Kick-off: vacuum lifter for stone slabs

Stone yards and worktop shops, who buy through hoist dealers, want one person to move a slab between a rack and a saw table. They need a vacuum lifter that hangs on their hoist, grips the slab's face and turns it under power between flat and upright. We plan 150 a year.

It must carry 800 kg flat and 400 kg at any tilt. Slabs run from 1,500 × 650 to 3,000 × 1,800 mm, and there are strips of 2,200 × 450 mm. Those set upright are up to 30 mm thick. At most 600 mm may hang free beyond the grip at either end. The slab must come down level and stand plumb, with the full turn in 10 s. The operator steers from outside the slab's edge and may put 300 N on the lifter.

The hoist hook is rated 1.5 t, with a 20 mm section and a 40 mm bowl. Hook seat to slab face may be 450 mm, the mass 120 kg. Parked, the lifter must pass a 2.3 m door. Air comes at 6 to 10 bar, 300 L/min, through a DN 7.2 coupling. No mains cable may hang at the hook. Expect water and stone dust.

EN 13155 applies: hold twice the rated load at the lowest working vacuum, take twice the load without permanent set, keep the slab for five minutes after the air fails, warn of low vacuum, and release only by two deliberate actions. The warning must last an 8-hour shift.

Build cost should stay below €4,000. We are a welding and machine shop for lifting gear. Our zinc bath takes lengths up to 1.2 m, and no single tool may cost over €10,000.

---

**Grip before anything else**

Flat, 800 kg pulls 7.85 kN straight off the vacuum. Upright, 400 kg pulls 3.92 kN sideways and only friction holds it. Long slabs need support far out, while strips are only 450 mm wide. One large plate can't do both. Many small cups could, but each needs its own valve and hose. I choose three plates: a fixed one, 710 × 356 mm, and two of 560 × 240 mm that slide from 503 to 896 mm off centre and turn through 90° for strips.

Counting only the area inside the middle of each seal groove, 13 mm from the edge, the three enclose 0.435 m². At 60 kPa that is 26.1 kN, 3.3 times the flat load. Upright it keeps a factor of two down to a friction of 0.30. A sponge seal stands 6 mm above solid rubber pads, so it can follow a bowed slab before the pads take the load.

With no mains at the hook, a pump would need a heavy battery. A three-stage ejector needs only air, 110 L/min. The reserve for an air failure is the beam itself, a sealed 70 × 70 × 3 mm tube of about 8 litres, which saves a tank. Two check valves in series guard it.

**Where the tilt axis goes**

Bearings around the beam would put the axis at its centre, 125 mm from the slab face. A 30 mm slab then has an arm of 140 mm, and 400 kg asks 549 N m. I put the axis behind and below the beam instead, 75 mm from the slab face and 48 mm off the beam's middle. Upright, the slab asks 3.92 kN × 90 mm = 353 N m, and flat 7.85 kN × 48 mm = 377 N m. Beam and plates add roughly 30 N m flat and little upright.

An electric actuator needs power at the hook, and hydraulics need a pump. A standard air cylinder is cheap and uses what is there. At 6 bar, less a tenth for seals, a 100 mm bore pushes 4.2 kN and pulls 4.0 kN. The crank is 203 mm long, but its effective arm falls to about 125 mm at both ends of travel. That leaves 528 N m flat and 501 N m upright. An 80 mm bore with the same 25 mm rod would pull only about 309 N m upright, so 100 it is.

The 320 mm stroke turns the beam through 104°, from −14° to 90° against the yoke. The extra 14° is needed because the yoke hangs loose in the hook. Over a level slab the hook must stand above the slab's centre, which leans the yoke about 12°, and the handle and cylinder add a little. The yoke's legs are bent 14° forward so that it can lean over the beam.

A rear clevis would need a support some 500 mm behind the front pivot. The cylinder therefore swings on a front trunnion between two cheeks, which are bolted and dowelled to the yoke. Pilot-operated check valves in both ports hold the tilt if a tube bursts, and a limiter keeps the cylinder at 6 bar.

**Steel, and the bath that is too short**

The cylinder bends the yoke's legs across their thickness. At the flat load it pushes about 3.3 kN, so each 45 × 20 mm leg sees 1.65 kN × 218 mm / 3,000 mm³ = 120 MPa. The arms above, about 60 × 20 mm at the root, bend both ways: 4.2 kN × 185 mm / 12,000 mm³ and 1.65 kN × 185 mm / 4,000 mm³ add up to 141 MPa. At full push, 4.7 kN, the legs see 171 MPa. A 15 mm plate would see 304 MPa, too near the 355 MPa yield. The yoke is plasma cut from 20 mm S355. Most other plates are 10 mm S355, laser cut and welded in jigs, with their eyes reamed in line afterwards.

For the beam I assume the outer plates carry everything, fully spread. Then 3.92 kN acts 555 mm outside the ring plates that carry the beam, and the tube sees about 130 MPa.

At 1,984 mm the beam doesn't fit our zinc bath. It goes out for hot-dip galvanising with both ends open. Milled aluminium caps close it afterwards, each drawn onto a gasket by one stud, with a drain plug in the lowest corner. The crank sits on a separate saddle, shimmed, pinned and bolted between the rings.

A sleeve sliding on the galvanised tube would run rough and meet the tank fitting. The outer plates hang from T rails of bright flat bar under the beam. Each carrier is guided over 150 mm by acetal glides and locked by a knob, and a spring plunger indexes the plate's turn.

The plates are A356, sand cast and milled. In 12 mm steel the three outlines alone would weigh 47 kg. Die-casting tools exceed the €10,000 limit, and sand patterns suit 150 middle and 300 outer plates a year.

**What the operator holds**

The handlebar telescopes 200 mm and inclines through 45°. Drawn out, 300 N acts 830 mm from its pivot: 249 N m, about 285 with the handle's weight. Two clamps with four M8 screws at 25 kN each hold 450 N m at a friction of 0.15. Pins in slots end the incline.

A sprung lever valve on the right rail works the tilt. The release valve needs a 40° twist and then a 10 mm slide. Vacuum runs from the beam through a filter and this valve to a manifold with a gauge, then through a 40 mm extension and a hose to each plate. The extensions bring the middle elbow straight above its plate's port. The plates have no cocks: every slab size takes all three, and a shut cock would show on neither gauge nor alarm. Hoses are tied under the rails, with slack for tilt and plate travel. A battery alarm sounds when the vacuum switch opens, and also if its cable breaks.

**Building and servicing it**

The beam is welded, galvanised and closed, then gets its plates, saddle and manifold. The yoke is pinned between the rings, then come cylinder, cheeks and handle, and last the boxes and hoses. Seals pull out of their grooves. The filter is changed whole.

**Check against the brief**

- Vacuum at twice the load: met for the three plates together, 3.3 flat. If the outer two took everything it would be 1.65, so the sharing is to be tested. Upright 3.3 at a friction of 0.5; wet stone is to be tested.
- Tilt torque: met for a centred slab, 528 N m against about 410 flat and 501 against about 365 upright. Missed off centre: with 800 kg flat, a centre of gravity 15 mm nearer the operator uses up the margin. A spring latch between yoke and beam, still to be sized and released from the handlebar, must therefore take this torque. It must catch at −14°, where heavy slabs lie level, as the longer tilt runs on past that for light ones.
- Twice the load without set: beam and yoke arms come to about 260 and 280 MPa. The whole load path is to be proof-loaded.
- Slab sizes: met. The seals need 570 mm of width, or 366 × 1,860 mm with the plates turned. At 3,000 mm, 484 mm hangs free at each end. The largest slab in 30 mm marble weighs about 437 kg, over the limit for tilting, so it may only be carried flat. Whether you need it upright is to be asked.
- Level: 400 to 800 kg should settle within about 1°, to be tested. Missed for light slabs: I estimate 3° at 200 kg, 6° at 100 kg and 9° at 53 kg, the smallest slab in 20 mm marble. Rather than add a counterweight, I must lengthen the tilt by 10° at the flat end, to be tested with the bar drawn out, which adds about 1°. Stroke, crank, axis and tilt torque must be worked out anew, and so must the yoke's legs, which clear beam and middle plate by only 3 to 5 mm.
- Plumb: missed hands-off at 400 kg. I expect a lean of about 4°, which some 145 N at the bar corrects, within the 300 N allowed. The operator must hold the slab plumb until it stands, as a longer tilt can't do it: a tall slab passes the hook by only 15 mm, which 2.5° would use up.
- Turn in 10 s: 104° at 12°/s is 8.7 s, and the longer tilt's 114° 9.5 s, to be set by the throttles and tested.
- Hands outside the edge: met at the grips for 1,800 mm, with the bar drawn out. Missed at the tilt lever and release valve, which lie over the slab above about 1,600 mm. Both must move onto the sliding handlebar, which carries them 200 mm further out but needs longer hoses. Above about 1,300 mm the handle must first be raised 10°, or its hoses meet the slab. With the longer tilt, light slabs will need this from about 900 mm, and the widest of them about 15°.
- 300 N: met at the clamps, 450 against 285 N m.
- Hook: met, 800 kg and a lifter of about 100 kg stay below 1.5 t. The slot is 50 × 70 mm for the 20 mm section, and the yoke's 20 mm sit in the 40 mm bowl. Hook to slab: met, 402 of 450 mm. Door: met, 2,033 of 2,300 mm with the plates in.
- Mass: about 100 kg estimated, to be weighed.
- Air: met at 6 bar, where 110 for the ejector and about 125 for the tilt make 235 of the 300 L/min, through a DN 7.2 coupling. At 10 bar the ejector, which has no limiter, takes about 110 × 11 / 7 = 173. The total of 298 leaves no real margin and is to be tested.
- No mains cable: met, the alarm has its own 4.8 V pack.
- Water and stone dust: to be tested, above all at the alarm box.
- Five-minute hold: to be tested.
- Warning: met for the reserve, and for an 8-hour shift: at 10 mA the watch takes 80 of the pack's 800 mAh, which leaves 4.8 hours of sounding at 150 mA. Missed for the plates: a blocked filter shows only on the gauge. A second vacuum switch must watch the manifold whenever the release valve is set to grip. Its port, its lead to the alarm and a contact for the valve's setting are to be worked out.
- Two-action release: met while the ring is locked, a 40° twist and then a 10 mm slide. Missed if the ring is left unlocked, as the slide alone then drops the slab. A spring must turn the ring back.
- €4,000, and €10,000 for any one tool: not costed. Parts, hours, casting patterns and the seals' tool are to be priced before release. The standard cylinder, the beam as tank and the sand castings keep the cost down.

One more weak spot: a tall, light sheet can swing past plumb into the chain. A screw in the cylinder's base ends the tilt up to 11° sooner, but someone has to set it. A pendulum valve on the beam must therefore end the tilt at plumb; swing and dust are to be tested.

The model that follows shows none of these changes yet. All of them hold up the lifter's release: the longer tilt because you asked for level, the others because people could be hurt.

design.py (build123d, millimetres) builds the pieces and their assembly, and ends with product, the parts list, where each made piece names the folder of its shop programs. Its other words: bodies: what moves as one, the first standing still; joins: how the copies of a body hold; joints: a tree, each at 0 in the pose drawn; stops: copies that meet at the end of a range; loops: pins that close a linkage; cables: drawn only; order: each copy with the way it comes from, and how far; show: about six seconds of the product at work; stands: false if it is held, hung or bolted down; mounted: what a wall, door or bench holds; bends: pressed aside as the other moves; in_place: wound, tied or threaded where it sits; carries: the load of its use; yearly: how many are made in a year; spec: the ratings, loads, sizes and flows of such a product; turn: leaves its place by turning; drives: what moves each axis; tools: tool points with their payload. Part 1 of 4:

FILE: design.py
"""Hoist-hung vacuum slab lifter: three suction plates on a beam that one air cylinder tilts from flat to upright."""

from math import acos, atan2, cos, degrees, hypot, radians, sin, sqrt, tan

from build123d import *


SIDES = (1, -1)  # right, left
X, Y, Z = Vector(1, 0, 0), Vector(0, 1, 0), Vector(0, 0, 1)
LOW = (Align.CENTER, Align.CENTER, Align.MIN)
HIGH = (Align.CENTER, Align.CENTER, Align.MAX)

# Threads: major diameter, pitch, tap drill (ISO 261, ISO 228-1)
M3, M4, M5, M6, M8 = (3, 0.5, 2.5), (4, 0.7, 3.3), (5, 0.8, 4.2), (6, 1, 5), (8, 1.25, 6.8)
M10, M12 = (10, 1.5, 8.5), (12, 1.75, 10.2)
M8X1, M12F, M12X1, M16F, M20F, M24F = (8, 1, 7), (12, 1.5, 10.5), (12, 1, 11), (16, 1.5, 14.5), (20, 1.5, 18.5), (24, 1.5, 22.5)
G18, G14, G38, G12 = (9.73, 0.907, 8.8), (13.16, 1.337, 11.8), (16.66, 1.337, 15.25), (20.96, 1.814, 19)
STUD = {G14: 10, G38: 12, G12: 10}  # length of a fitting's male thread
PORT = {G14: 11.5, G38: 13.5, G12: 12}  # depth of a port's thread
AIRWAY, HOSE_D, TUBE_D, PILOT_D = 8, 18, 8, 4
PLATE_T = 10  # the usual steel plate
REAM_SHORT = 0.6  # a reamer stops so far above the drill's cone
DOWEL_D, DOWEL_TIGHT, DOWEL_LEAD, STOP_PIN_L, TURN_PIN_L = 8, 0.03, 0.8, 28, 18

# Tilt: the axis runs along X; the frame's sizes are measured from it
TILT, TILT_END = 54, 90  # of the plates against the yoke, 0 being square to it
PIVOT_V, PIVOT_W = 48, -85  # the axis from the middle of the beam's top face
PIN_D, PIN_PLAY, PIN_HEAD_D, PIN_HEAD_H, PIN_AF, PIN_THREAD = 20, 0.05, 30, 6, 24, 21.5
PIN_WASHER, M6_WASHER, M10_WASHER = (13, 35, 5), (6.4, 12, 1.6), (10.5, 20, 2)
LOCK_WASHER = (6.5, 10.8, 1.8)  # DIN 25201 wedge pair for M6: the box plate is too thin for its screws to keep their stretch
BUSH_D, BUSH_TIGHT, BUSH_L, BUSH_RIM_D, BUSH_RIM = 24, 0.07, 12, 30, 2
BUSH_BORE = PIN_D + 0.06  # it closes to 20 as the bush is pressed in
BOSS_D, BOSS_L, BOSS_FLAT = 40, 46, 17  # the bushes' rims leave 1.5 to each ring, for the scatter of two weldments

# Yoke and cheeks
YOKE_T, LEG_X, LEG_W, WINDOW_X, WINDOW_Z = 20, 304.5, 45, 50, 236  # the arms take 140 MPa at the rated load, 210 with a slab tilted against a table at 6 bar
# The legs are bent forward to the axis, so that the yoke can lean over the beam and bring the hook above a level slab.
YOKE_Y, LEG_BEND, LEG_BEND_R = 20, 14, 20
KNEE_Z = YOKE_Y / tan(radians(LEG_BEND))
SLOT_W, SLOT_H, HOOK_Z = 50, 70, 327
YOKE_SHOULDER, YOKE_PEAK = [(65, 331, 150), (LEG_X + LEG_W / 2, 255, 18)], (0, 362, 40)
YOKE_ARCH = [(LEG_X - LEG_W / 2, 218, 22), (119, 255, 14), (119, 184, 20), (88, 158, 10), (WINDOW_X, 158, 5), (WINDOW_X, WINDOW_Z, 8)]
FLANGE_BOLTS = [(88, 247), (88, 196)]
FLANGE_DOWELS = [(101, 222), (80, 173)]
FLANGE_OUTLINE = [(WINDOW_X + 1, 160, 4), (86, 160, 10), (114, 185, 15), (114, 240, 15), (92, 270, 8), (WINDOW_X + 1, 270, 8)]
CHEEK_X, CHEEK_Y, CHEEK_LOW, CHEEK_TOP, CHEEK_NOSE = 56.5, YOKE_Y - YOKE_T / 2 - PLATE_T, 162, 268, 25
TRUNNION_Y, TRUNNION_Z = -255, 166
ARM_D, ARM_SPIGOT, ARM_SEAM, ARM_TIP, ARM_BEVEL = 32, 28, 110, 121, 2  # the trunnion boss; the bevel is filled by the weld to the collar
TRUNNION_PIN_TIP, TRUNNION_HEAD_D, TRUNNION_HEAD_H = 42, 24, 5
# Each clamp's lower half has a collar that sits on its boss and is welded all round.
COLLAR_D, COLLAR_BORE, COLLAR_PLAY, COLLAR_STEP = 35, 26, 0.1, 0.5
ROOT_D, ROOT_DROP, ROOT_L = 40, 1.5, 5  # the collar swells downward where it joins the half
CROWN_R, CROWN_DROP = 13, 14  # the lower half is deeper beside its stop slot
# Four M8 screws of class 12.9 at 40 N m give 25 kN each, and at a friction of 0.15 hold 450 N m; 300 N on the drawn-out bar ask 285.
CLAMP_X, CLAMP_L, CLAMP_R, CLAMP_EAR, CLAMP_GAP, CLAMP_PITCH, CLAMP_SPAN, STUB_D = 126, 20, 22, 17, 1, 23, 35, 30
INCLINE, INCLINE_PIN_R, INCLINE_SLOT_W = 45, 20, 9  # the stub's pin runs in a slot of the clamp's lower half
INCLINE_SLOT_L = 2 * (INCLINE_PIN_R - DOWEL_LEAD) * sin(radians(INCLINE / 2)) + DOWEL_D * cos(radians(INCLINE / 2))

# Cylinder, ISO 15552, bore 100, stroke 320: measured from the trunnion toward the rod
BORE, STROKE, ROD_D, CAP_W, CAP_L, CAP_FACE, TIE, NOSE_D, NOSE_L = 100, 320, 25, 110, 46, -43, 44.5, 55, 30
BARREL_L = STROKE + CAP_L
EYE_L, EYE_W, EYE_R, ROD_THREAD, ROD_IN_EYE = 77, 25, 25, 40, 21
EAR_X, EAR_R, EAR_FOOT = 43, 22, 26  # the bushes' rims leave 1.5 to each cheek
STROKE_TRIM, TRIM_NUT_H = 30, 8  # the screw in the cylinder's base ends the tilt up to 11 degrees sooner
CRANK_R, CRANK_ANGLE, CRANK_X, CRANK_HEAD, SPACER_D = 203, 43, 18.5, 22, 28  # the fork passes the corners of the rod's lock nut
CRANK_THREAD, CRANK_WASHER = 17.5, (10.5, 28, 4)  # the crank pin ends in a short M10, to pass the yoke's window
AIR_BAR = 6


def crank_pin(tilt):
    return CRANK_R * cos(radians(CRANK_ANGLE + tilt)), CRANK_R * sin(radians(CRANK_ANGLE + tilt))


def reach(tilt):
    y, z = crank_pin(tilt)
    return hypot(y - TRUNNION_Y, z - TRUNNION_Z)


def slope(tilt):
    y, z = crank_pin(tilt)
    return degrees(atan2(z - TRUNNION_Z, y - TRUNNION_Y))


def tilt_at(length):
    apart = hypot(TRUNNION_Y, TRUNNION_Z)
    return degrees(atan2(TRUNNION_Z, TRUNNION_Y) - acos((apart ** 2 + CRANK_R ** 2 - length ** 2) / (2 * apart * CRANK_R))) - CRANK_ANGLE


# The tilt takes the whole stroke and ends on the cylinder's cushioned caps, so that no stop strains the yoke.
RETRACTED = reach(TILT_END)
TILT_FLAT = tilt_at(RETRACTED + STROKE)
PISTON_TO_EYE = RETRACTED - (CAP_FACE - CAP_L - BARREL_L)

# Beam: X along it, Y along the slab, Z off the slab, from the middle of its top face
TUBE_L, BEAM_W, BEAM_WALL, BEAM_R = 1984, 70, 3, 6
# The tube is galvanised with both ends open. A stud and domed nut then draw each cap onto a gasket, until its post meets a bar in the mouth
END_CAP_T, END_SPIGOT_W, END_SPIGOT_R, END_SPIGOT_IN, END_POST_D = 6, 62.5, 3.5, 4, 18
GASKET_T, GASKET_GAP, BONDED_SEAL = 3, 2.4, (8.7, 14, 1)
CAP_BAR, CAP_BAR_IN, CAP_STUD_L, CAP_STUD_OUT = (BEAM_W - 2 * BEAM_WALL - 0.1, 20), 9, 35, 17.5
DOMED_NUT_H, DOMED_NUT_THREAD = 15, 11
DRAIN_AT, DRAIN_L = (-23, -23), 9  # in the corner that is lowest at every tilt
RING_R, RING_CENTRE, RING_FLAT, RING_GAP, RING_PLAY = 77, (3, -61), -107.5, 53, 0.3
RING_IN = LEG_X - RING_GAP / 2 - PLATE_T
RING_SCREW, RING_TIE = (61, -33), (-56, -40)
SADDLE_PINS, SADDLE_PIN_D = [(62, -52), (-60, -57)], 8  # they carry the tilt's torque
SADDLE_W, SADDLE_T, SADDLE_TOP, SADDLE_LOW, SADDLE_RING = 90, 6, 10, -60, 81
SADDLE_BEND = 10  # inside radius
SHIM_T = 2  # picked from 0.5 to 4 to fill the gap between the two weldments
SADDLE_L = 2 * (RING_IN - SHIM_T - PLATE_T)
FOOT_BOLTS, FOOT_RECESS = [(s * 11.5, y) for s in SIDES for y in (-41.5, 68)], (19, 6)  # sunk, to pass the leg; a driver passes between beam and spacer
RAIL_FROM, RAIL_L, WEB_W, WEB_T, RAIL_W, RAIL_T = 410, 580, 30, 10, 55, 8
WEB_VENT = (14, 2.5)  # a groove along its back lets the baths through the lap and the screw holes
RAIL_STOPS, RAIL_SCREWS = (12, RAIL_L - 12), tuple(range(45, RAIL_L, 98))
SOCKET_X, SOCKET_D, SOCKET_SPIGOT, SOCKET_H, SOCKET_L = 503, 22, 18, 9, 15  # high enough for the run tee to swing clear of the beam

# Carriers and plates; a plate's own Z starts at its underside
PLATE_X, PLATE_Z, SEAL_H = 609, -148, 12
CARRIER_L, CARRIER_W, CARRIER_TOP, CARRIER_LOW = 90, 80, -74, -110  # it passes the fillet welds of the rail's web
NECK_W, TEE_W, TEE_TOP, TEE_H = 33, 56, -79.6, 9.3
# An acetal glide at each end of a carrier runs closer on the rail than the steel does, and guides it over 150 mm.
GLIDE_L, GLIDE_W, GLIDE_LOW, GLIDE_TEE = 30, 68, -100, (55.4, -79.9, 8.4)  # the slot's width, top and height
GLIDE_SCREWS = [(s * 24, -94.5) for s in SIDES]
TONGUE_W, TONGUE_T, TONGUE_R, INDEX_R, INDEX_D = 24, 12, 8, 61, 6
KNOB_Z = -BEAM_W - WEB_T - RAIL_T / 2
# The swivel pin stands with its whole end in a recess of the hub; three screws hold it, so turning the plate cannot undo it.
SWIVEL_D, SWIVEL_HEAD_D, SWIVEL_HEAD_H, SWIVEL_SEAT, SWIVEL_PLAY, SWIVEL_SUNK = 40, 48, 7, -97, 0.3, 3
SWIVEL_SCREWS, SWIVEL_COUNTERBORE = [(11 * cos(radians(a)), 11 * sin(radians(a))) for a in (0, 120, 240)], (14, 8.5)
OUTER, MIDDLE, CORNER_R = (240, 560), (710, 356), 100
RIM_Z, RIM_R, FLOOR_Z, PARTING_Z, SPINE_W, WALL_DRAFT = 28, 11, 14, 6, 42, 25
OUTER_RECESS, MIDDLE_RECESS = (95, -203, 245), (319, 142)
HUB_R, HUB_Z = 72, CARRIER_LOW - SWIVEL_PLAY - PLATE_Z
SEAT_SIZE, SEAT_Y, SEAT_Z = (64, 156), 12, RING_FLAT - PLATE_T - PLATE_Z
OUTER_HOLLOW, MIDDLE_HOLLOW = (188, 508, 74), (550, 304, 60)
OUTER_PORT, MIDDLE_PORT = (58, -226), (-165, -103)
GROOVE_IN, GROOVE_W, GROOVE_H = 13, 10, 8
PAD_D, PAD_T, PAD_SUNK, POST_R = 36, 15, 3, 23
OUTER_PADS = [(0, s * 205) for s in SIDES] + [(s * 55, t * 105) for s in SIDES for t in SIDES]
MIDDLE_PADS = [(x, s * 75) for x in (-215, -72, 72, 215) for s in SIDES]
# Closed-cell EPDM sponge, 20 kPa at a quarter's squeeze: the middle seal gives 1 mm to 140 N, so that the lifter's weight
# closes a step of 5 mm between the plates. The vacuum then squeezes all three seals until the slab lies on the pads.
SEAL_FREE = 18
SEAL_SECTION = [(-19.7, 6), (-6.3, 6), (-6.3, 0), (1, 0), (5, -7), (5, -10), (-1, -SEAL_FREE, 3), (-9, -SEAL_FREE, 3), (-17, -7), (-21, -3), (-21, 0),
                (-19.7, 0)]  # from the plate's edge; the foot is squeezed by a quarter in its groove
SLAB = (1500, 600, 20)
PIVOT_Z = (SLAB[1] / 2 + PIVOT_V) * sin(radians(TILT)) + (PIVOT_W - PLATE_Z + SEAL_H + SLAB[2]) * cos(radians(TILT))  # the slab's lower edge is on the floor
TURN_STOP_R, TURN_STOP_W, TURN_PIN_OUT, PLATE_TURN = 32, 10, 6, 90

# Handle: from the trunnion's line, -Y toward the operator
HANDLE_DROP, HANDLE_X, BOX_TUBE, INNER_TUBE, TUBE_WALL, TUBE_R = 4, 235, 30, 25, 2, 4
HANDLE_REAR, HANDLE_END, CROSS_Y, BAR_Y, RAIL_VENT = 18, -612, -568, -630, (4, 5)  # the vent for plating: its place and diameter
BAR_D, BAR_L, GRIP_X, GRIP_L = 22, 734, 252, 120
INNER_REAR, INNER_END, HANDLE_TRAVEL, STOP_Y, STOP_SLOT = -30, -626, 200, -535, 7
TUBE_GLIDE_W, TUBE_GLIDE_L, TUBE_GLIDE_IN = 25.7, 12, 16
HANDLE_KNOB_Y, KNOB_NUT_T, KNOB_NUT_TOP = -575, 15, 32
STUB_STEPS = [(STUB_D, CLAMP_X + CLAMP_L + 0.5), (COLLAR_D, 155), (28, 175), (24, HANDLE_X - BOX_TUBE / 2),
              (16, HANDLE_X - BOX_TUBE / 2 + 3)]  # diameter, and the X where it ends
STUB_FROM = CLAMP_X + 0.5
TAB_X, TAB_T, TAB_W, LINE_Z = 26, 4, 26, 48
TIE_Y = (-165, -280, -385)
VALVE_W, VALVE_H, VALVE_X, LEVER_Y, VALVE_PLATE_T = 50, 32, 233, -578, 5
HEAD_Y, BODY_END, TAIL_END, LEVER_Z, LEVER_SWING = 20, 108, 132, 22, 10  # from the lever
SUPPLY_Y, EXHAUST_Y, WORK_Y, VALVE_SCREWS = 64, (41, 87), (52, 76), [(14, 75.5), (-14, 64)]
SLEEVE_TRAVEL, LOCK_TURN = 10, 40

# Boxes on the yoke
BOX_PLATE_T, BOX_PLATE_X, BOX_PLATE_DEPTH, BOX_PLATE_LOW, BOX_PLATE_TOP = 3, 137, 92, 183, 284
BOX_PLATE_BOLTS = [(159, 270), (301, 245)]
EJECTOR_BOX, EJECTOR_BOX_AT, EJECTOR_LID, BOX_WALL = (115, 150, 60), (228.5, 258), 16, 3
EJECTOR_POSTS = [(s * 50, t * 68) for s in SIDES for t in SIDES]
BOX_SCREWS, BLOCK_SCREWS = [(-30, -60), (30, -60)], [(-4, 54), (40, 54)]  # from the box's middle
BLOCK, BLOCK_LOW, AIR_AT, VACUUM_AT = (70, 32, 50), 28, (46, 40), (39, 15)  # up and forward in the box
BLOCK_END = EJECTOR_BOX[0] / 2 - BOX_WALL
CARTRIDGE_D, CARTRIDGE_L, CARTRIDGE_FROM, GALLERY_X = 18, 42, 18, 12
NOZZLE_D, NOZZLE_L = 16, 6.5  # the seat is stepped, so that the nozzle's O-ring passes the vacuum gallery untouched
O_RINGS, O_RING_CORD, O_RING_GROOVE = [(13.5, 3.25), (15.5, 34)], 1.5, 2  # bore and place; one on each land, squeezed by a fifth
ALARM_BOX, ALARM_AT, ALARM_LID, ALARM_WALL = (75, 113, 42), (-72.5, 241.5), 15, 2.5
ALARM_POSTS = [(s * 31, t * 50) for s in SIDES for t in SIDES]
THUMB_SCREWS, LAMPS, LAMP_Z, PLUG_AT = [(5, 32), (5, -35)], (37.5, 17.5), 24, (-2, 20)
PRY_X = 10  # a notch in the seam, to lift the lid
SWITCH_AT, JACK_AT = (-8, 22), (15, 22)
BOARD, BOARD_Y, BOARD_Z, BOARD_T = (62, 54), -1, 9, 1.6
BOARD_HOLES = [(s * 27, t * 23) for s in SIDES for t in SIDES]
# Each lead has a JST plug of its own kind, wired on pins 1 and 2: the place of pin 1, the series and the number of pins
BOARD_PLUGS = {"battery": ((-17, 22), "XH", 2), "charger": ((14, -21), "XH", 3), "siren": ((-23, 4), "EH", 2), "switch": ((-9, -21), "EH", 3),
               "sensor": ((-3, 22), "PH", 2), "green": ((9, 22), "PH", 3), "red": ((9, 12), "PH", 4)}
PLUG_PITCH = {"XH": 2.5, "EH": 2.5, "PH": 2}  # along X
PACK, PACK_Y, STRAP_T, STRAP_W, STRAP_L, STRAP_PITCH = (42, 46, 11), -10, 1, 14, 60, 25
SIREN_Y, SIREN_D, SIREN_H, SIREN_L = 34, 30, 4, 14  # in the lid

# Manifold on the saddle
MANIFOLD, MANIFOLD_X, MANIFOLD_FRONT, MANIFOLD_GALLERY = (120, 40, 35), -165, -42, 17
MANIFOLD_Z = 20  # the ports' height: the feed hose passes 5 clear of the saddle's flange, and its clip slides on over it
OUTLET_X, GAUGE_X, MANIFOLD_SCREWS = (-36, 0, 36), 18, [(-45, 33), (52, 33)]

# Fittings and hoist
COCK_L, TEE_RUN, TEE_UP, ELBOW_UP, ELBOW_OUT, TAIL_HEX, TAIL_L, CHECK_L, NIPPLE_HEX = 40, 19, 17, 21, 19, 6, 30, 46, 5
PUSH_UP, PUSH_OUT, COUPLER_L, GUARD_R, GUARD_TURN, GUARD_L = 16, 22, 84, 78, 65, 86
LIMITER_L, PILOT_UP, PILOT_OUT, EXTENSION_L = 18, 30, 18, 40
BELLY_R, BELLY_D, SWIVEL_Z, LOAD_PIN_Z, LOAD_PIN_D, WIRE_D, LINK_PITCH, LINKS = 30, 20, 397, 427, 8, 7, 21, 30
BELLY_Z = HOOK_Z + sqrt((BELLY_R - BELLY_D / 2) ** 2 - (YOKE_T / 2) ** 2)


# ---------------------------------------------------------------- sketches and holes

def rounded(corners):
    """A polygon; a third number rounds that corner."""
    with BuildSketch() as sketch:
        Polygon(*[c[:2] for c in corners], align=None)
        for x, y, r in (c for c in corners if len(c) == 3):
            fillet(sketch.vertices().sort_by_distance((x, y, 0))[0], r)
    return sketch.sketch


def mirrored(half):
    return [(-c[0], *c[1:]) for c in reversed(half)]


def belt(circles):
    """The taut outline round circles (x, y, r), given anticlockwise; r = 0 is a sharp corner."""
    runs = []
    for (x0, y0, r0), (x1, y1, r1) in zip(circles, circles[1:] + circles[:1]):
        along = Vector(x1 - x0, y1 - y0)
        lean = (r0 - r1) / along.length
        out = along.normalized() * lean + along.normalized().cross(Z) * sqrt(1 - lean ** 2)
        runs.append((Vector(x0, y0) + out * r0, Vector(x1, y1) + out * r1))
    with BuildSketch() as sketch:
        with BuildLine():
            for (start, end), (following, _) in zip(runs, runs[1:] + runs[:1]):
                Line(start, end)
                if (following - end).length > 1e-6:
                    TangentArc(end, following, tangent=end - start)
        make_face()
    return sketch.sketch


def section(points):
    """Half a section (radius, z), to revolve about Z."""
    return Plane.XZ * rounded(points)


def hexagon(across, z=0):
    with BuildSketch(Plane.XY.offset(z)) as sketch:
        RegularPolygon(across / 2, 6, major_radius=False)
    return sketch.sketch


def square_tube(width, wall, radius):
    with BuildSketch() as sketch:
        RectangleRounded(width, width, radius)
        RectangleRounded(width - 2 * wall, width - 2 * wall, radius - wall, mode=Mode.SUBTRACT)
    return sketch.sketch


def star(diameter, z):
    """The six-lobed grip of a knob."""
    with BuildSketch(Plane.XY.offset(z)) as sketch:
        Circle(diameter / 2)
        with PolarLocations(0.78 * diameter, 6):
            Circle(0.35 * diameter, mode=Mode.SUBTRACT)
        fillet(sketch.vertices(), 3)
    return sketch.sketch


def hole(at, along, d, depth, **more):
    return dict(at=tuple(at), along=tuple(along), d=d, depth=depth, **more)


def tapped(at, along, thread, length, depth, **more):
    return hole(at, along, thread[2], depth, tap=thread[0], pitch=thread[1], tap_depth=length, **more)


def through(at, thread, thickness, **more):
    """A thread right through a plate, from its top."""
    return tapped((*at, thickness), -Z, thread, thickness + 2 * thread[1], thickness + 4 * thread[1], **more)


def reamed(at, d):
    """Through the usual plate, with a lead-in at each mouth."""
    return [hole((*at, PLATE_T), -Z, d - 0.25, PLATE_T + 4, ream=d, countersink=d + 1), hole((*at, 0), Z, d - 0.25, 1, countersink=d + 1)]


def dowel_hole(at, along, depth):
    return hole(at, along, DOWEL_D - 0.2, depth + 2, ream=DOWEL_D - DOWEL_TIGHT)


def drill(holes):
    """Cuts drilled, reamed, tapped and countersunk holes; a depth is that of the full diameter, and the drill's point lies beyond."""
    for h in holes:
        r, depth = h["d"] / 2, h["depth"]
        mouth = [(r, 0)]
        if "ream" in h:
            mouth = [(h["ream"] / 2, 0), (h["ream"] / 2, depth - REAM_SHORT), (r, depth - REAM_SHORT)]
        if "tap" in h:
            mouth = [(h["tap"] / 2, 0), (h["tap"] / 2, h["tap_depth"]), (r, h["tap_depth"])]
        if "countersink" in h:
            mouth = [(h["countersink"] / 2, 0), (mouth[0][0], h["countersink"] / 2 - mouth[0][0]), *mouth[1:]]
        place = Plane(h["at"], z_dir=h["along"]).location
        revolve(place * section([(0, 0), *mouth, (r, depth), (0, depth + r / tan(radians(59)))]), Axis(h["at"], h["along"]), mode=Mode.SUBTRACT)


def rod(at, along, d, length, mode=Mode.ADD):
    with Locations(Plane(at, z_dir=along)):
        Cylinder(d / 2, length, align=LOW, mode=mode)


def bore(at, along, d, length):
    rod(at, along, d, length, Mode.SUBTRACT)


# ---------------------------------------------------------------- frame

YOKE_HOLES = [*[through((s * x, z), M10, YOKE_T) for s in SIDES for x, z in FLANGE_BOLTS], *[through(p, M6, YOKE_T) for p in BOX_PLATE_BOLTS],
              *[dowel_hole((s * x, z, YOKE_T), -Z, YOKE_T + 2) for s in SIDES for x, z in FLANGE_DOWELS]]


def yoke_outline(foot):
    half = [*YOKE_SHOULDER, (LEG_X + LEG_W / 2, foot), (LEG_X - LEG_W / 2, foot), *YOKE_ARCH]
    with BuildSketch() as sketch:
        add(rounded([YOKE_PEAK, *half, *mirrored(half)]))
        with Locations((0, HOOK_Z - SLOT_H / 2)):
            SlotOverall(SLOT_H, SLOT_W, rotation=90, mode=Mode.SUBTRACT)
    return sketch.sketch


def make_yoke():
    t, top = YOKE_T, YOKE_PEAK[1]
    knee = t / 2 * tan(radians(LEG_BEND / 2))
    front, back = [tuple(Vector(0, t / 2 + YOKE_Y) + Vector(BOSS_FLAT, s * t / 2).rotate(Axis.Z, -LEG_BEND))[:2] for s in SIDES]
    side = [(top, 0), (top, t), (KNEE_Z + knee, t, LEG_BEND_R), front, back, (KNEE_Z - knee, 0, LEG_BEND_R + t)]
    with BuildPart() as yoke:
        extrude(yoke_outline(0), t + YOKE_Y + t, both=True)
        extrude(Plane.YZ * rounded(side), LEG_X + LEG_W, both=True, mode=Mode.INTERSECT)
        drill(YOKE_HOLES)
    return yoke.part


def make_pivot_boss():
    r = BUSH_D / 2
    with BuildPart() as boss:
        revolve(section([(r + 0.5, 0), (BOSS_D / 2 - 1, 0), (BOSS_D / 2, 1), (BOSS_D / 2, BOSS_L - 1), (BOSS_D / 2 - 1, BOSS_L), (r + 0.5, BOSS_L),
                         (r, BOSS_L - 0.5), (r, 0.5)]), Axis.Z)
        with Locations((0, BOSS_FLAT, 0)):
            Box(BOSS_D, BOSS_D, BOSS_L, align=(Align.CENTER, Align.MIN, Align.MIN), mode=Mode.SUBTRACT)
    return boss.part


def make_bush():
    r, outside, end = BUSH_BORE / 2, (BUSH_D + BUSH_TIGHT) / 2, BUSH_L - BUSH_RIM
    with BuildPart() as bush:
        revolve(section([(r + 0.4, -BUSH_RIM), (BUSH_RIM_D / 2, -BUSH_RIM), (BUSH_RIM_D / 2, 0), (outside, 0), (outside, end - 1), (outside - 0.4, end),
                         (r + 0.4, end), (r, end - 0.4), (r, 0.4 - BUSH_RIM)]), Axis.Z)
    return bush.part


PIVOT_GRIP, CRANK_GRIP = RING_GAP + 2 * PLATE_T - 0.5, 2 * (CRANK_X + PLATE_T) - 0.5
RELIEF_W, RELIEF_DEPTH = 3, 1.3


def threaded_end(thread, shoulder, length):
    """Relief groove, thread and chamfer of a pin, from its shoulder on."""
    r, core = thread[0] / 2, thread[0] / 2 - RELIEF_DEPTH
    return [(core, shoulder), (core, shoulder + RELIEF_W), (r, shoulder + RELIEF_W), (r, shoulder + length - RELIEF_DEPTH), (core, shoulder + length),
            (0, shoulder + length)]


def make_headed_pin(grip, thread, length):
    r, head = (PIN_D - PIN_PLAY) / 2, PIN_HEAD_D / 2
    with BuildPart() as pin:
        revolve(section([(0, -PIN_HEAD_H), (head - 0.5, -PIN_HEAD_H), (head, 0.5 - PIN_HEAD_H), (head, 0), (r, 0), (r, grip - 1), (r - 1, grip),
                         *threaded_end(thread, grip, length)]), Axis.Z)
        with Locations(*[(0, s * (PIN_AF + PIN_HEAD_D) / 2, -1) for s in SIDES]):
            Box(PIN_HEAD_D, PIN_HEAD_D, PIN_HEAD_H, align=HIGH, mode=Mode.SUBTRACT)
    return pin.part


def make_pivot_pin():
    return make_headed_pin(PIVOT_GRIP, M12, PIN_THREAD)


def make_crank_pin():
    return make_headed_pin(CRANK_GRIP, M10, CRANK_THREAD)


def make_spacer(outside, inside, length):
    with BuildPart() as spacer:
        revolve(section([(inside / 2, 0), (outside / 2 - 0.5, 0), (outside / 2, 0.5), (outside / 2, length - 0.5), (outside / 2 - 0.5, length),
                         (inside / 2, length)]), Axis.Z)
    return spacer.part


EYE_SPACER, TIE_SPACER = (SPACER_D, PIN_D + 0.25, CRANK_X - EYE_W / 2 - 0.2), (16, 11, RING_GAP)  # the tie spacer is welded in, and sets the rings' gap


def make_eye_spacer():
    return make_spacer(*EYE_SPACER)


def make_tie_spacer():
    return make_spacer(*TIE_SPACER)


def make_cheek():
    with BuildPart() as cheek:
        with BuildSketch():
            add(belt([(CHEEK_Y, CHEEK_LOW, 0), (CHEEK_Y, CHEEK_TOP, 0), (CHEEK_Y - 28, CHEEK_TOP - 40, 40), (TRUNNION_Y, TRUNNION_Z, CHEEK_NOSE)]))
            with Locations((TRUNNION_Y, TRUNNION_Z)):
                Circle(ARM_SPIGOT / 2 + 0.25, mode=Mode.SUBTRACT)
        extrude(amount=PLATE_T)
    return cheek.part


FLANGE_HOLES = [hole((*p, PLATE_T), -Z, DOWEL_D - 0.2, PLATE_T + 4, ream=DOWEL_D + 0.02) for p in FLANGE_DOWELS]


def make_cheek_flange(holes=FLANGE_HOLES):
    with BuildPart() as flange:
        with BuildSketch():
            add(rounded(FLANGE_OUTLINE))
            with Locations(*FLANGE_BOLTS):
                Circle(5.5, mode=Mode.SUBTRACT)
        extrude(amount=PLATE_T)
        drill(holes)
    return flange.part


ARM_L, ARM_SHOULDER, ARM_PILOT = ARM_TIP - CHEEK_X, ARM_SEAM - CHEEK_X, COLLAR_BORE - COLLAR_PLAY


def make_trunnion_boss():
    r, pilot = ARM_D / 2, ARM_PILOT / 2
    with BuildPart() as boss:
        revolve(section([(PIN_D / 2, 0), (ARM_SPIGOT / 2 - 0.5, 0), (ARM_SPIGOT / 2, 0.5), (ARM_SPIGOT / 2, PLATE_T), (r, PLATE_T), (r, ARM_SHOULDER - ARM_BEVEL),
                         (r - ARM_BEVEL, ARM_SHOULDER), (pilot, ARM_SHOULDER), (pilot, ARM_L - 0.5), (pilot - 0.5, ARM_L), (PIN_D / 2 + 0.5, ARM_L),
                         (PIN_D / 2, ARM_L - 0.5)]), Axis.Z)
    return boss.part


TRUNNION_PIN_L = ARM_TIP - TRUNNION_PIN_TIP
TRUNNION_PIN_HOLES = [tapped((0, 0, -TRUNNION_HEAD_H), Z, M6, 10, 14)]  # for a puller


def make_trunnion_pin():
    r, head = (PIN_D - PIN_PLAY) / 2, TRUNNION_HEAD_D / 2
    with BuildPart() as pin:
        revolve(section([(0, -TRUNNION_HEAD_H), (head - 0.5, -TRUNNION_HEAD_H), (head, 0.5 - TRUNNION_HEAD_H), (head, 0), (r, 0), (r, TRUNNION_PIN_L - 1),
                         (r - 1, TRUNNION_PIN_L), (0, TRUNNION_PIN_L)]), Axis.Z)
        drill(TRUNNION_PIN_HOLES)
    return pin.part


CLAMP_HOLES = [hole((s * CLAMP_PITCH, CLAMP_EAR, CLAMP_L / 2), -Y, 9, CLAMP_EAR) for s in SIDES]


def clamp_outline(crown_r=CLAMP_R, drop=0):
    with BuildSketch() as sketch:
        with Locations((0, drop)):
            Circle(crown_r)
        Rectangle(2 * CLAMP_SPAN, 2 * CLAMP_EAR)
        fillet(sketch.vertices().filter_by(lambda v: abs(v.X) < CLAMP_R), 5.5)
        Circle(STUB_D / 2, mode=Mode.SUBTRACT)
        split(bisect_by=Plane.ZX.offset(CLAMP_GAP))
    return sketch.sketch


def make_clamp_cap():
    with BuildPart() as cap:
        extrude(clamp_outline(), CLAMP_L)
        drill(CLAMP_HOLES)
    return cap.part


COLLAR_L = CLAMP_X - ARM_SEAM


def make_clamp_half():
    outline = clamp_outline(CROWN_R, CROWN_DROP)
    with BuildPart() as clamp:
        rod((0, 0, 0), -Z, COLLAR_D, COLLAR_L)
        rod((0, ROOT_DROP, 0), -Z, ROOT_D, ROOT_L)
        with BuildSketch():
            Circle(COLLAR_D)
            add(outline, mode=Mode.SUBTRACT)
        extrude(amount=-COLLAR_STEP, mode=Mode.SUBTRACT)
        extrude(outline, CLAMP_L)
        drill([*CLAMP_HOLES, hole((0, 0, -COLLAR_L), Z, COLLAR_BORE, COLLAR_L, countersink=COLLAR_BORE + 1)])
        with BuildSketch(Plane.XZ):
            with Locations((0, CLAMP_L / 2)):
                SlotOverall(INCLINE_SLOT_L, INCLINE_SLOT_W)
        extrude(amount=-CROWN_DROP - CROWN_R, mode=Mode.SUBTRACT)
    return clamp.part


TRUNNION_HOLES = [hole((s * TIE, t * TIE, PLATE_T), -Z, 10.5, PLATE_T + 1) for s in SIDES for t in SIDES]  # the ISO 15552 bolt square


def make_trunnion_plate(holes=TRUNNION_HOLES):
    with BuildPart() as plate:
        with BuildSketch():
            RectangleRounded(CAP_W, CAP_W, 10)
            Circle(NOSE_D / 2 + 0.25, mode=Mode.SUBTRACT)
        extrude(amount=PLATE_T)
        drill(holes)
    return plate.part


EAR_HOLES = reamed((0, 0), BUSH_D)


def make_trunnion_ear(holes=EAR_HOLES):
    with BuildPart() as ear:
        extrude(belt([(CAP_FACE + PLATE_T, -EAR_FOOT, 0), (0, 0, EAR_R), (CAP_FACE + PLATE_T, EAR_FOOT, 0)]), PLATE_T)
        drill(holes)
    return ear.part


def in_box(p):
    """A point of the ejector box's floor on the box plate."""
    return EJECTOR_BOX_AT[0] + p[0], EJECTOR_BOX_AT[1] + p[1]


BOX_PLATE_BEND, FLANGE_CORNER_R = BOX_PLATE_X + 2 * BOX_PLATE_T, 6
BOX_PLATE_OUTLINE = [(BOX_PLATE_BEND, BOX_PLATE_LOW), (312, BOX_PLATE_LOW, 4), (312, 270, 4), (282, 270, 2), (282, 324, 6), (178, 324, 6),
                     (178, BOX_PLATE_TOP, 3), (BOX_PLATE_BEND, BOX_PLATE_TOP)]
BOX_PLATE_HOLES = [(*p, 6.6) for p in BOX_PLATE_BOLTS] + [(*in_box(p), 5.5) for p in BOX_SCREWS + BLOCK_SCREWS]
ALARM_HOLES = [(ALARM_AT[1] + y, x - ALARM_AT[0] - YOKE_T / 2, 4.5) for x, y in THUMB_SCREWS]  # height, distance from the yoke, diameter


def make_box_plate():
    t = BOX_PLATE_T
    with BuildPart() as plate:
        with BuildSketch():
            add(rounded(BOX_PLATE_OUTLINE))
            for x, y, d in BOX_PLATE_HOLES:
                with Locations((x, y)):
                    Circle(d / 2, mode=Mode.SUBTRACT)
        extrude(amount=t)
        with BuildSketch(Plane.XZ.offset(-BOX_PLATE_TOP)):
            add(rounded([(BOX_PLATE_BEND + 1, 0), (BOX_PLATE_BEND + 1, t), (BOX_PLATE_X + t, t, t), (BOX_PLATE_X + t, BOX_PLATE_DEPTH),
                         (BOX_PLATE_X, BOX_PLATE_DEPTH), (BOX_PLATE_X, 0, 2 * t)]))
        extrude(amount=BOX_PLATE_TOP - BOX_PLATE_LOW)
        fillet(plate.edges().filter_by(Axis.X).group_by(Axis.Z)[-1], FLANGE_CORNER_R)
        for y, z, d in ALARM_HOLES:
            bore((BOX_PLATE_X, y, z), X, d, t)
    return plate.part


BLOCK_HOLES = [
    tapped((BLOCK_END - BLOCK[0], *AIR_AT), X, G12, PORT[G12] - 1, PORT[G12] + 2),  # exhaust
    *[hole((BLOCK_END - BLOCK[0], *AIR_AT), X, d - 0.25, BLOCK[0] - CARTRIDGE_FROM - short + REAM_SHORT, ream=d)  # the cartridge's seat
      for d, short in ((CARTRIDGE_D, NOZZLE_L + 2), (NOZZLE_D, 0))],
    tapped((BLOCK_END, *AIR_AT), -X, G14, 9, 20),  # compressed air
    tapped((BLOCK_END, *VACUUM_AT), -X, G14, 9, 14), hole((BLOCK_END, *VACUUM_AT), -X, AIRWAY, BLOCK_END - GALLERY_X + 3),  # vacuum
    tapped((GALLERY_X, VACUUM_AT[0] + 1, BOX_WALL), Z, G18, 7, 10),
    hole((GALLERY_X, VACUUM_AT[0] + 1, BOX_WALL), Z, 7, AIR_AT[1] - BOX_WALL - 2),  # gallery between them
    *[tapped((*p, BOX_WALL), Z, M5, 11.5, 14) for p in BLOCK_SCREWS]]


def make_ejector_block():
    with BuildPart() as block:
        with Locations((BLOCK_END, BLOCK_LOW, BOX_WALL)):
            Box(*BLOCK, align=(Align.MAX, Align.MIN, Align.MIN))
        drill(BLOCK_HOLES)
    return block.part


def make_alarm_board():
    with BuildPart() as board:
        with BuildSketch():
            Rectangle(*BOARD)
            with Locations(*BOARD_HOLES):
                Circle(1.6, mode=Mode.SUBTRACT)
        extrude(amount=BOARD_T)
    return board.part


def make_battery_strap():
    with BuildPart() as strap:
        with BuildSketch():
            RectangleRounded(STRAP_L, STRAP_W, 3)
            with GridLocations(2 * STRAP_PITCH, 0, 2, 1):
                Circle(1.7, mode=Mode.SUBTRACT)
        extrude(amount=STRAP_T)
    return strap.part


# ---------------------------------------------------------------- beam

BEAM_HOLES = [hole((0, BEAM_W / 2, SOCKET_X), -Y, SOCKET_SPIGOT + 0.5, BEAM_WALL + 2)]


def make_beam():
    """Sealed at both ends, it is the vacuum reservoir."""
    with BuildPart() as beam:
        extrude(square_tube(BEAM_W, BEAM_WALL, BEAM_R), TUBE_L / 2, both=True)
        drill(BEAM_HOLES)
    return beam.part


END_CAP_FACE = GASKET_GAP + END_CAP_T
END_CAP_HOLES = [hole((0, 0, END_CAP_FACE), -Z, 8.4, END_CAP_FACE + CAP_BAR_IN + 1),
                 tapped((*DRAIN_AT, END_CAP_FACE), -Z, G14, END_CAP_FACE + END_SPIGOT_IN + 3, END_CAP_FACE + END_SPIGOT_IN + 6)]


def end_outline(z):
    with BuildSketch(Plane.XY.offset(z)) as sketch:
        RectangleRounded(BEAM_W, BEAM_W, BEAM_R)
    return sketch.sketch


def spigot_outline(z):
    with BuildSketch(Plane.XY.offset(z)) as sketch:
        RectangleRounded(END_SPIGOT_W, END_SPIGOT_W, END_SPIGOT_R)
    return sketch.sketch


def make_beam_cap():
    """The tube's end is at z = 0."""
    with BuildPart() as cap:
        extrude(end_outline(GASKET_GAP), END_CAP_T)
        extrude(spigot_outline(-END_SPIGOT_IN), END_SPIGOT_IN + GASKET_GAP)
        chamfer(cap.edges().group_by(Axis.Z)[0], 0.5)
        rod((0, 0, 0), -Z, END_POST_D, CAP_BAR_IN)
        drill(END_CAP_HOLES)
    return cap.part


def make_cap_gasket():
    with BuildPart() as gasket:
        extrude(end_outline(0), GASKET_T)
        extrude(spigot_outline(0), GASKET_T, mode=Mode.SUBTRACT)
    return gasket.part


CAP_BAR_HOLES = [through((0, 0), M8, PLATE_T)]


def make_cap_bar(holes=CAP_BAR_HOLES):
    with BuildPart() as bar:
        Box(*CAP_BAR, PLATE_T, align=LOW)
        drill(holes)
    return bar.part


def make_tank_socket():
    low = SOCKET_H - SOCKET_L
    with BuildPart() as socket:
        revolve(section([(G14[0] / 2, low), (SOCKET_SPIGOT / 2 - 0.5, low), (SOCKET_SPIGOT / 2, low + 0.5), (SOCKET_SPIGOT / 2, 0), (SOCKET_D / 2, 0),
                         (SOCKET_D / 2, SOCKET_H), (G14[0] / 2, SOCKET_H)]), Axis.Z)
    return socket.part


SADDLE_PIN_HOLES = [hole((*p, PLATE_T), -Z, SADDLE_PIN_D, PLATE_T + 1) for p in SADDLE_PINS]
RING_HOLES = [*reamed((PIVOT_V, PIVOT_W), PIN_D), through(RING_SCREW, M10, PLATE_T)]


def make_ring(holes=RING_HOLES + SADDLE_PIN_HOLES):
    with BuildPart() as ring:
        with BuildSketch():
            with Locations(RING_CENTRE):
                Circle(RING_R)
            split(bisect_by=Plane.ZX.offset(RING_FLAT))
            with Locations((0, -BEAM_W / 2 - RING_PLAY)):  # it rests on the beam's top face
                RectangleRounded(BEAM_W + 2 * RING_PLAY, BEAM_W + 2 * RING_PLAY, BEAM_R + RING_PLAY, mode=Mode.SUBTRACT)
            with Locations(RING_TIE):
                Circle(5.5, mode=Mode.SUBTRACT)
        extrude(amount=PLATE_T)
        drill(holes)
    return ring.part


def make_foot(recessed=True):
    half = [(44, -70, 10), (44, 84, 10)]
    with BuildPart() as foot:
        with BuildSketch():
            add(rounded(half + mirrored(half)))
            with Locations(*FOOT_BOLTS):
                Circle(6, mode=Mode.SUBTRACT)
        extrude(amount=PLATE_T)
        if recessed:
            for p in FOOT_BOLTS:
                bore((*p, PLATE_T), -Z, *FOOT_RECESS)
    return foot.part


WEB_HOLES = [tapped((x, 0, 0), Z, M8, WEB_T + 1, WEB_T + 4) for x in RAIL_STOPS + RAIL_SCREWS]
RAIL_HOLES = [hole((x, 0, 0), Z, 9, RAIL_T + 1) for x in RAIL_STOPS] + [hole((x, 0, 0), Z, 9, RAIL_T + 1, countersink=18.2) for x in RAIL_SCREWS]


def make_flat(width, thickness, holes):
    with BuildPart() as flat:
        Box(RAIL_L, width, thickness, align=(Align.MIN, Align.CENTER, Align.MIN))
        drill(holes)
    return flat.part


def make_rail_web():
    with BuildPart() as web:
        add(make_flat(WEB_W, WEB_T, WEB_HOLES))
        with Locations((RAIL_L / 2, 0, WEB_T)):
            Box(RAIL_L, *WEB_VENT, align=HIGH, mode=Mode.SUBTRACT)
    return web.part


def make_rail_flange():
    return make_flat(RAIL_W, RAIL_T, RAIL_HOLES)


SADDLE_HOLES = [tapped((MANIFOLD_X + x, MANIFOLD_FRONT + y, SADDLE_TOP), -Z, M6, SADDLE_T + 3, SADDLE_T + 5) for x, y in MANIFOLD_SCREWS]


def make_saddle():
    t, half = SADDLE_T, SADDLE_W / 2
    side = [(half, SADDLE_TOP, SADDLE_BEND + t), (half, SADDLE_LOW), (half - t, SADDLE_LOW), (half - t, SADDLE_TOP - t, SADDLE_BEND)]
    with BuildPart() as saddle:
        extrude(Plane.YZ * rounded(side + mirrored(side)), SADDLE_L / 2, both=True)
        drill(SADDLE_HOLES)
    return saddle.part


def saddle_arch(radius):
    """Its opening is the saddle's inside, and passes the fillet welds between ring and beam."""
    with BuildSketch() as sketch:
        with Locations(RING_CENTRE):
            Circle(radius)
        split(bisect_by=Plane.ZX.offset(SADDLE_LOW - 7))
        with Locations((0, SADDLE_TOP - SADDLE_T - BEAM_W)):
            RectangleRounded(SADDLE_W - 2 * SADDLE_T, 2 * BEAM_W, SADDLE_BEND, mode=Mode.SUBTRACT)
        with Locations(RING_SCREW, RING_TIE):
            Circle(5.5, mode=Mode.SUBTRACT)
    return sketch.sketch


def make_saddle_flange(holes=SADDLE_PIN_HOLES):
    with BuildPart() as flange:
        extrude(saddle_arch(SADDLE_RING), PLATE_T)
        drill(holes)
    return flange.part


def make_saddle_shim():
    with BuildPart() as shim:
        with BuildSketch():
            add(saddle_arch(RING_R))
            with Locations(*SADDLE_PINS):
                Circle(SADDLE_PIN_D / 2 + 1, mode=Mode.SUBTRACT)
        extrude(amount=SHIM_T)
    return shim.part


CRANK_EYE = (PIVOT_V + crank_pin(0)[0], PIVOT_W + crank_pin(0)[1])
CRANK_HOLES = reamed(CRANK_EYE, PIN_D)


def make_crank_lever(holes=CRANK_HOLES):
    half = SADDLE_W / 2
    with BuildPart() as lever:
        with BuildSketch():
            add(belt([(18 - half, SADDLE_TOP, 0), (half, SADDLE_LOW + 6, 0), (half + 10, SADDLE_LOW + 16, 10), (*CRANK_EYE, CRANK_HEAD),
                      (30 - half, SADDLE_TOP + 6, 12)]))
            with Locations((-half, SADDLE_TOP - SADDLE_W)):
                RectangleRounded(2 * SADDLE_W, 2 * SADDLE_W, SADDLE_BEND + SADDLE_T, mode=Mode.SUBTRACT)
        extrude(amount=PLATE_T)
        drill(holes)
    return lever.part


MANIFOLD_HOLES = [
    tapped((-MANIFOLD[0] / 2, MANIFOLD_GALLERY, MANIFOLD_Z), X, G14, PORT[G14], PORT[G14] + 2.5),
    hole((-MANIFOLD[0] / 2, MANIFOLD_GALLERY, MANIFOLD_Z), X, 11, MANIFOLD[0] / 2 + OUTLET_X[-1] + 6),
    *[tapped((x, 0, MANIFOLD_Z), Y, G14, PORT[G14], MANIFOLD_GALLERY + 2) for x in OUTLET_X],
    tapped((GAUGE_X, MANIFOLD_GALLERY, MANIFOLD[2]), -Z, G14, PORT[G14], MANIFOLD[2] - MANIFOLD_Z + 2),
    *[hole((*p, MANIFOLD[2]), -Z, 6.6, MANIFOLD[2] + 1) for p in MANIFOLD_SCREWS]]


def make_manifold():
    with BuildPart() as manifold:
        Box(*MANIFOLD, align=(Align.CENTER, Align.MIN, Align.MIN))
        drill(MANIFOLD_HOLES)
    return manifold.part


# ---------------------------------------------------------------- plates

def plate_outline(size, inset=0, z=0):
    with BuildSketch(Plane.XY.offset(z)) as sketch:
        RectangleRounded(size[0] - 2 * inset, size[1] - 2 * inset, CORNER_R - inset)
    return sketch.sketch


def outer_recesses():
    x, front, rear = OUTER_RECESS
    with BuildSketch() as sketch:
        add(rounded([(SPINE_W / 2, front), (x, front), (x, rear, 62), (SPINE_W / 2, rear)]))
        Circle(HUB_R, mode=Mode.SUBTRACT)
        fillet(sketch.vertices().filter_by(lambda v: v.X < SPINE_W / 2 + 1 or v.Y < front + 1), 11)
        mirror(about=Plane.YZ)
    return sketch.sketch


def middle_recesses():
    (x, y), land = MIDDLE_RECESS, LEG_X - SEAT_SIZE[0] / 2 - 12
    front = [(x, -y, 52), (x, -72, 11), (land, -72, 11), (land, -SPINE_W / 2, 11)]
    rear = [(land, SPINE_W / 2, 11), (land, 96, 11), (x - 14, 96, 11), (x - 14, y, 32)]
    with BuildSketch() as sketch:
        add(rounded(front + mirrored(front)))
        add(rounded(rear + mirrored(rear)))
    return sketch.sketch


def cast_body(size, recesses, hollow, posts, stock):
    """Rim, ribs and floor of a plate; stock is left on the underside for milling."""
    with BuildPart() as body:
        extrude(plate_outline(size, z=PARTING_Z), RIM_Z - PARTING_Z, taper=5)
        fillet(body.edges().group_by(Axis.Z)[-1], RIM_R)
        for recess in recesses.faces():
            extrude(Pos(0, 0, RIM_Z) * recess, RIM_Z - FLOOR_Z, dir=-Z, taper=WALL_DRAFT, mode=Mode.SUBTRACT)
        fillet([e for f in body.faces().filter_by(Plane.XY).filter_by(lambda f: abs(f.center().Z - FLOOR_Z) < 0.1) for e in f.edges()], 4)
        fillet([e for w in body.faces().sort_by(Axis.Z)[-1].inner_wires() for e in w.edges()], 2)
        extrude(plate_outline(size, z=PARTING_Z), PARTING_Z + stock, dir=-Z, taper=3)
        with BuildSketch(Plane.XY.offset(PARTING_Z)):
            RectangleRounded(*hollow)
        extrude(amount=PARTING_Z + stock, dir=-Z, taper=-5, mode=Mode.SUBTRACT)
        with BuildSketch(Plane.XY.offset(PARTING_Z)):
            with Locations(*posts):
                Circle(POST_R + 1)
        extrude(amount=PARTING_Z + stock, dir=-Z, taper=5)
        fillet(body.faces().filter_by(Plane.XY).filter_by(lambda f: abs(f.center().Z - PARTING_Z) < 0.1).edges(), 3)
    return body.part


def roots(casting):
    """The edges where the last boss meets the top of the ribs."""
    return casting.edges(Select.LAST).filter_by_position(Axis.Z, RIM_Z - 0.1, RIM_Z + 0.1)


def outer_casting(stock=0):
    with BuildPart() as casting:
        add(cast_body(OUTER, outer_recesses(), OUTER_HOLLOW, OUTER_PADS + [(0, 0)], stock))
        with BuildSketch(Plane.XY.offset(RIM_Z)):
            Circle(HUB_R - 4)
        extrude(amount=HUB_Z - RIM_Z + stock, taper=8)
        fillet(roots(casting), 2)
    return casting.part


def middle_casting(stock=0):
    with BuildPart() as casting:
        add(cast_body(MIDDLE, middle_recesses(), MIDDLE_HOLLOW, MIDDLE_PADS, stock))
        with BuildSketch(Plane.XY.offset(RIM_Z)):  # seats for the feet
            with Locations(*[(s * LEG_X, SEAT_Y) for s in SIDES]):
                RectangleRounded(*SEAT_SIZE, 12)
        extrude(amount=SEAT_Z - RIM_Z + stock, taper=8)
        fillet(roots(casting), 2)
        with BuildSketch(Plane.XY.offset(FLOOR_Z)):  # port boss
            with Locations(MIDDLE_PORT):
                Circle(20)
        extrude(amount=RIM_Z - FLOOR_Z + stock, taper=12)
        fillet(casting.edges().filter_by(GeomType.CIRCLE).filter_by(lambda e: (e.arc_center - Vector(*MIDDLE_PORT, FLOOR_Z)).length < 0.1), 3)
    return casting.part


def plate_port(at):
    return tapped((*at, RIM_Z), -Z, G38, PORT[G38] + 1.5, RIM_Z - PARTING_Z + 1)


OUTER_HOLES = [plate_port(OUTER_PORT), *[tapped((*p, HUB_Z - SWIVEL_SUNK), -Z, M8, 18, 21) for p in SWIVEL_SCREWS],
               *[hole((*p, HUB_Z), -Z, INDEX_D + 0.2, 9) for p in ((0, -INDEX_R), (INDEX_R, 0))]]
TURN_STOP_DEPTH, TURN_STOP_SHORT = TURN_PIN_OUT + 1, degrees((TURN_STOP_W - DOWEL_D) / 2 / TURN_STOP_R)
MIDDLE_HOLES = [plate_port(MIDDLE_PORT), *[tapped((s * LEG_X + x, y, SEAT_Z), -Z, M10, 18.5, 21.5) for s in SIDES for x, y in FOOT_BOLTS]]


def machined_plate(casting, size, pads, holes):
    with BuildPart() as plate:
        add(casting)
        with BuildSketch():  # the seal's groove
            add(plate_outline(size, GROOVE_IN - GROOVE_W / 2))
            add(plate_outline(size, GROOVE_IN + GROOVE_W / 2), mode=Mode.SUBTRACT)
        extrude(amount=GROOVE_H, mode=Mode.SUBTRACT)
        with Locations(*pads):
            Cylinder(PAD_D / 2 + 0.1, PAD_SUNK, align=LOW, mode=Mode.SUBTRACT)
        drill(holes)
    return plate.part

def make_outer_plate():
    with BuildPart() as plate:
        add(machined_plate(outer_casting(), OUTER, OUTER_PADS, OUTER_HOLES))
        with BuildSketch(Plane.XY.offset(HUB_Z)):  # the carrier's pin runs in this groove
            SlotArc(Edge.make_circle(TURN_STOP_R, start_angle=TURN_STOP_SHORT, end_angle=PLATE_TURN - TURN_STOP_SHORT), TURN_STOP_W)
        extrude(amount=-TURN_STOP_DEPTH, mode=Mode.SUBTRACT)
        bore((0, 0, HUB_Z), -Z, SWIVEL_D, SWIVEL_SUNK)  # the swivel pin's seat
    return plate.part


def make_middle_plate():
    return machined_plate(middle_casting(), MIDDLE, MIDDLE_PADS, MIDDLE_HOLES)


def make_seal(size):
    with BuildPart() as seal:
        sweep(Pos(size[0] / 2, 0, 0) * section(SEAL_SECTION), plate_outline(size).wire())
    return seal.part


def make_outer_seal():
    return make_seal(OUTER)


def make_middle_seal():
    return make_seal(MIDDLE)


def make_support_pad():
    with BuildPart() as pad:
        Cylinder(PAD_D / 2, PAD_T, align=LOW)
    return pad.part


TONGUE_END = -INDEX_R - TONGUE_W / 2
CARRIER_HOLES = [tapped((0, CARRIER_W / 2, KNOB_Z), -Y, M8, 15, 19), tapped((0, -INDEX_R, CARRIER_LOW + TONGUE_T), -Z, M12F, TONGUE_T + 3, TONGUE_T + 6),
                 dowel_hole((TURN_STOP_R, 0, CARRIER_LOW), Z, TURN_PIN_L - TURN_PIN_OUT)]
CARRIER_END_HOLES = [tapped((s * CARRIER_L / 2, *p), -s * X, M5, 12, 15) for s in SIDES for p in GLIDE_SCREWS]
SWIVEL_BORE, SWIVEL_RECESS = SWIVEL_D + 0.1, SWIVEL_HEAD_D + 0.6


def carrier_outline():
    half = [(CARRIER_L / 2, CARRIER_W / 2, 3), (CARRIER_L / 2, -CARRIER_W / 2, 3), (TONGUE_W / 2, -CARRIER_W / 2, TONGUE_R),
            (TONGUE_W / 2, TONGUE_END, TONGUE_R)]
    return rounded(half + mirrored(half))


def t_slot(length, width, top, height):
    """Cuts the way for the rail and its web, along X."""
    with Locations((0, 0, CARRIER_TOP)):
        Box(length, NECK_W, CARRIER_TOP - top, align=HIGH, mode=Mode.SUBTRACT)
    with Locations((0, 0, top)):
        Box(length, width, height, align=HIGH, mode=Mode.SUBTRACT)


def make_carrier():
    with BuildPart() as carrier:
        extrude(Pos(0, 0, CARRIER_LOW) * carrier_outline(), CARRIER_TOP - CARRIER_LOW)
        with Locations((0, -CARRIER_W / 2, CARRIER_LOW + TONGUE_T)):
            Box(CARRIER_L, CARRIER_W, CARRIER_W, align=(Align.CENTER, Align.MAX, Align.MIN), mode=Mode.SUBTRACT)
        t_slot(CARRIER_L, TEE_W, TEE_TOP, TEE_H)
        bore((0, 0, SWIVEL_SEAT), Z, SWIVEL_RECESS, CARRIER_TOP - SWIVEL_SEAT)
        drill([hole((0, 0, SWIVEL_SEAT), -Z, SWIVEL_BORE, SWIVEL_SEAT - CARRIER_LOW, countersink=SWIVEL_BORE + 1), *CARRIER_HOLES, *CARRIER_END_HOLES])
    return carrier.part


GLIDE_HOLES = [hole((GLIDE_L / 2, *p), -X, 5.3, GLIDE_L + 1) for p in GLIDE_SCREWS]


def make_carrier_glide():
    with BuildPart() as glide:
        with Locations((0, 0, GLIDE_LOW)):
            Box(GLIDE_L, GLIDE_W, CARRIER_TOP - GLIDE_LOW, align=LOW)
        t_slot(GLIDE_L, *GLIDE_TEE)
        drill(GLIDE_HOLES)
    return glide.part


SWIVEL_L, SWIVEL_SHANK = SWIVEL_SEAT - CARRIER_LOW + SWIVEL_PLAY + SWIVEL_SUNK, SWIVEL_D - 0.1
SWIVEL_HOLES = [hole((*p, SWIVEL_HEAD_H), -Z, 9, SWIVEL_HEAD_H + SWIVEL_L + 1) for p in SWIVEL_SCREWS]


def make_swivel_pin():
    r, head = SWIVEL_SHANK / 2, SWIVEL_HEAD_D / 2
    with BuildPart() as pin:
        revolve(section([(0, -SWIVEL_L), (r - 0.5, -SWIVEL_L), (r, 0.5 - SWIVEL_L), (r, 0), (head, 0), (head, SWIVEL_HEAD_H - 0.5), (head - 0.5, SWIVEL_HEAD_H),
                         (0, SWIVEL_HEAD_H)]), Axis.Z)
        drill(SWIVEL_HOLES)
        for p in SWIVEL_SCREWS:
            bore((*p, SWIVEL_HEAD_H), -Z, *SWIVEL_COUNTERBORE)
    return pin.part


# ---------------------------------------------------------------- handle

def corner_way(side):
    """From a rail's axis out through its lower outer corner."""
    return Vector(side, 0, -1).normalized()


def corner_reach(width):
    return width / sqrt(2) - TUBE_R * (sqrt(2) - 1)


def rail_holes(side):
    return [hole((-side * BOX_TUBE / 2, 0, 0), X * side, STUB_STEPS[-1][0] + 0.5, TUBE_WALL + 2), hole((0, STOP_Y, -BOX_TUBE / 2), Z, 8, TUBE_WALL + 1),
            hole(Vector(0, HANDLE_KNOB_Y, 0) + corner_way(side) * corner_reach(BOX_TUBE), -corner_way(side), 9, 8),
            hole((0, RAIL_VENT[0], BOX_TUBE / 2), -Z, RAIL_VENT[1], TUBE_WALL + 1)]


def make_handle_rail(side):
    with BuildPart() as rail:
        extrude(Plane.XZ.offset(-HANDLE_REAR) * square_tube(BOX_TUBE, TUBE_WALL, TUBE_R), HANDLE_REAR - HANDLE_END)
        drill(rail_holes(side))
    return rail.part


def make_right_rail():
    return make_handle_rail(1)


def make_left_rail():
    return make_handle_rail(-1)


def make_rail_cap():
    with BuildPart() as cap:
        with BuildSketch():
            RectangleRounded(BOX_TUBE - 2, BOX_TUBE - 2, TUBE_R - 1)
        extrude(amount=TUBE_WALL)
    return cap.part


CROSS_L = 2 * HANDLE_X - BOX_TUBE
CROSS_HOLES = [hole((s * (CROSS_L / 2 - 16), -BOX_TUBE / 2, 0), Y, 6, TUBE_WALL + 1) for s in SIDES]  # vents for plating


def make_cross_bar():
    with BuildPart() as bar:
        extrude(Plane.YZ * square_tube(BOX_TUBE, TUBE_WALL, TUBE_R), CROSS_L / 2, both=True)
        drill(CROSS_HOLES)
    return bar.part


STUB_L = STUB_STEPS[-1][1] - STUB_FROM
STUB_HOLES = [dowel_hole((STUB_D / 2, 0, CLAMP_X + CLAMP_L / 2 - STUB_FROM), -X, STUB_D + 2)]


def make_handle_stub():
    profile, start = [(0, 0), (STUB_D / 2 - 0.5, 0)], 0.5
    for d, end in STUB_STEPS:
        profile += [(d / 2, start), (d / 2, end - STUB_FROM)]
        start = end - STUB_FROM
    with BuildPart() as stub:
        revolve(section(profile + [(0, STUB_L)]), Axis.Z)
        chamfer(stub.edges().sort_by(Axis.Z)[-1], 0.5)
        drill(STUB_HOLES)
    return stub.part


KNOB_NUT_HOLES = [tapped((0, KNOB_NUT_TOP, KNOB_NUT_T / 2), -Y, M8, 19, 22)]


def make_knob_nut(holes=KNOB_NUT_HOLES):
    apex = BOX_TUBE / sqrt(2)
    half = [(8, apex - 8), (11, apex - 5), (11, KNOB_NUT_TOP, 3)]
    with BuildPart() as nut:
        extrude(rounded([(0, apex, 2), *half, *mirrored(half)]), KNOB_NUT_T)
        drill(holes)
    return nut.part
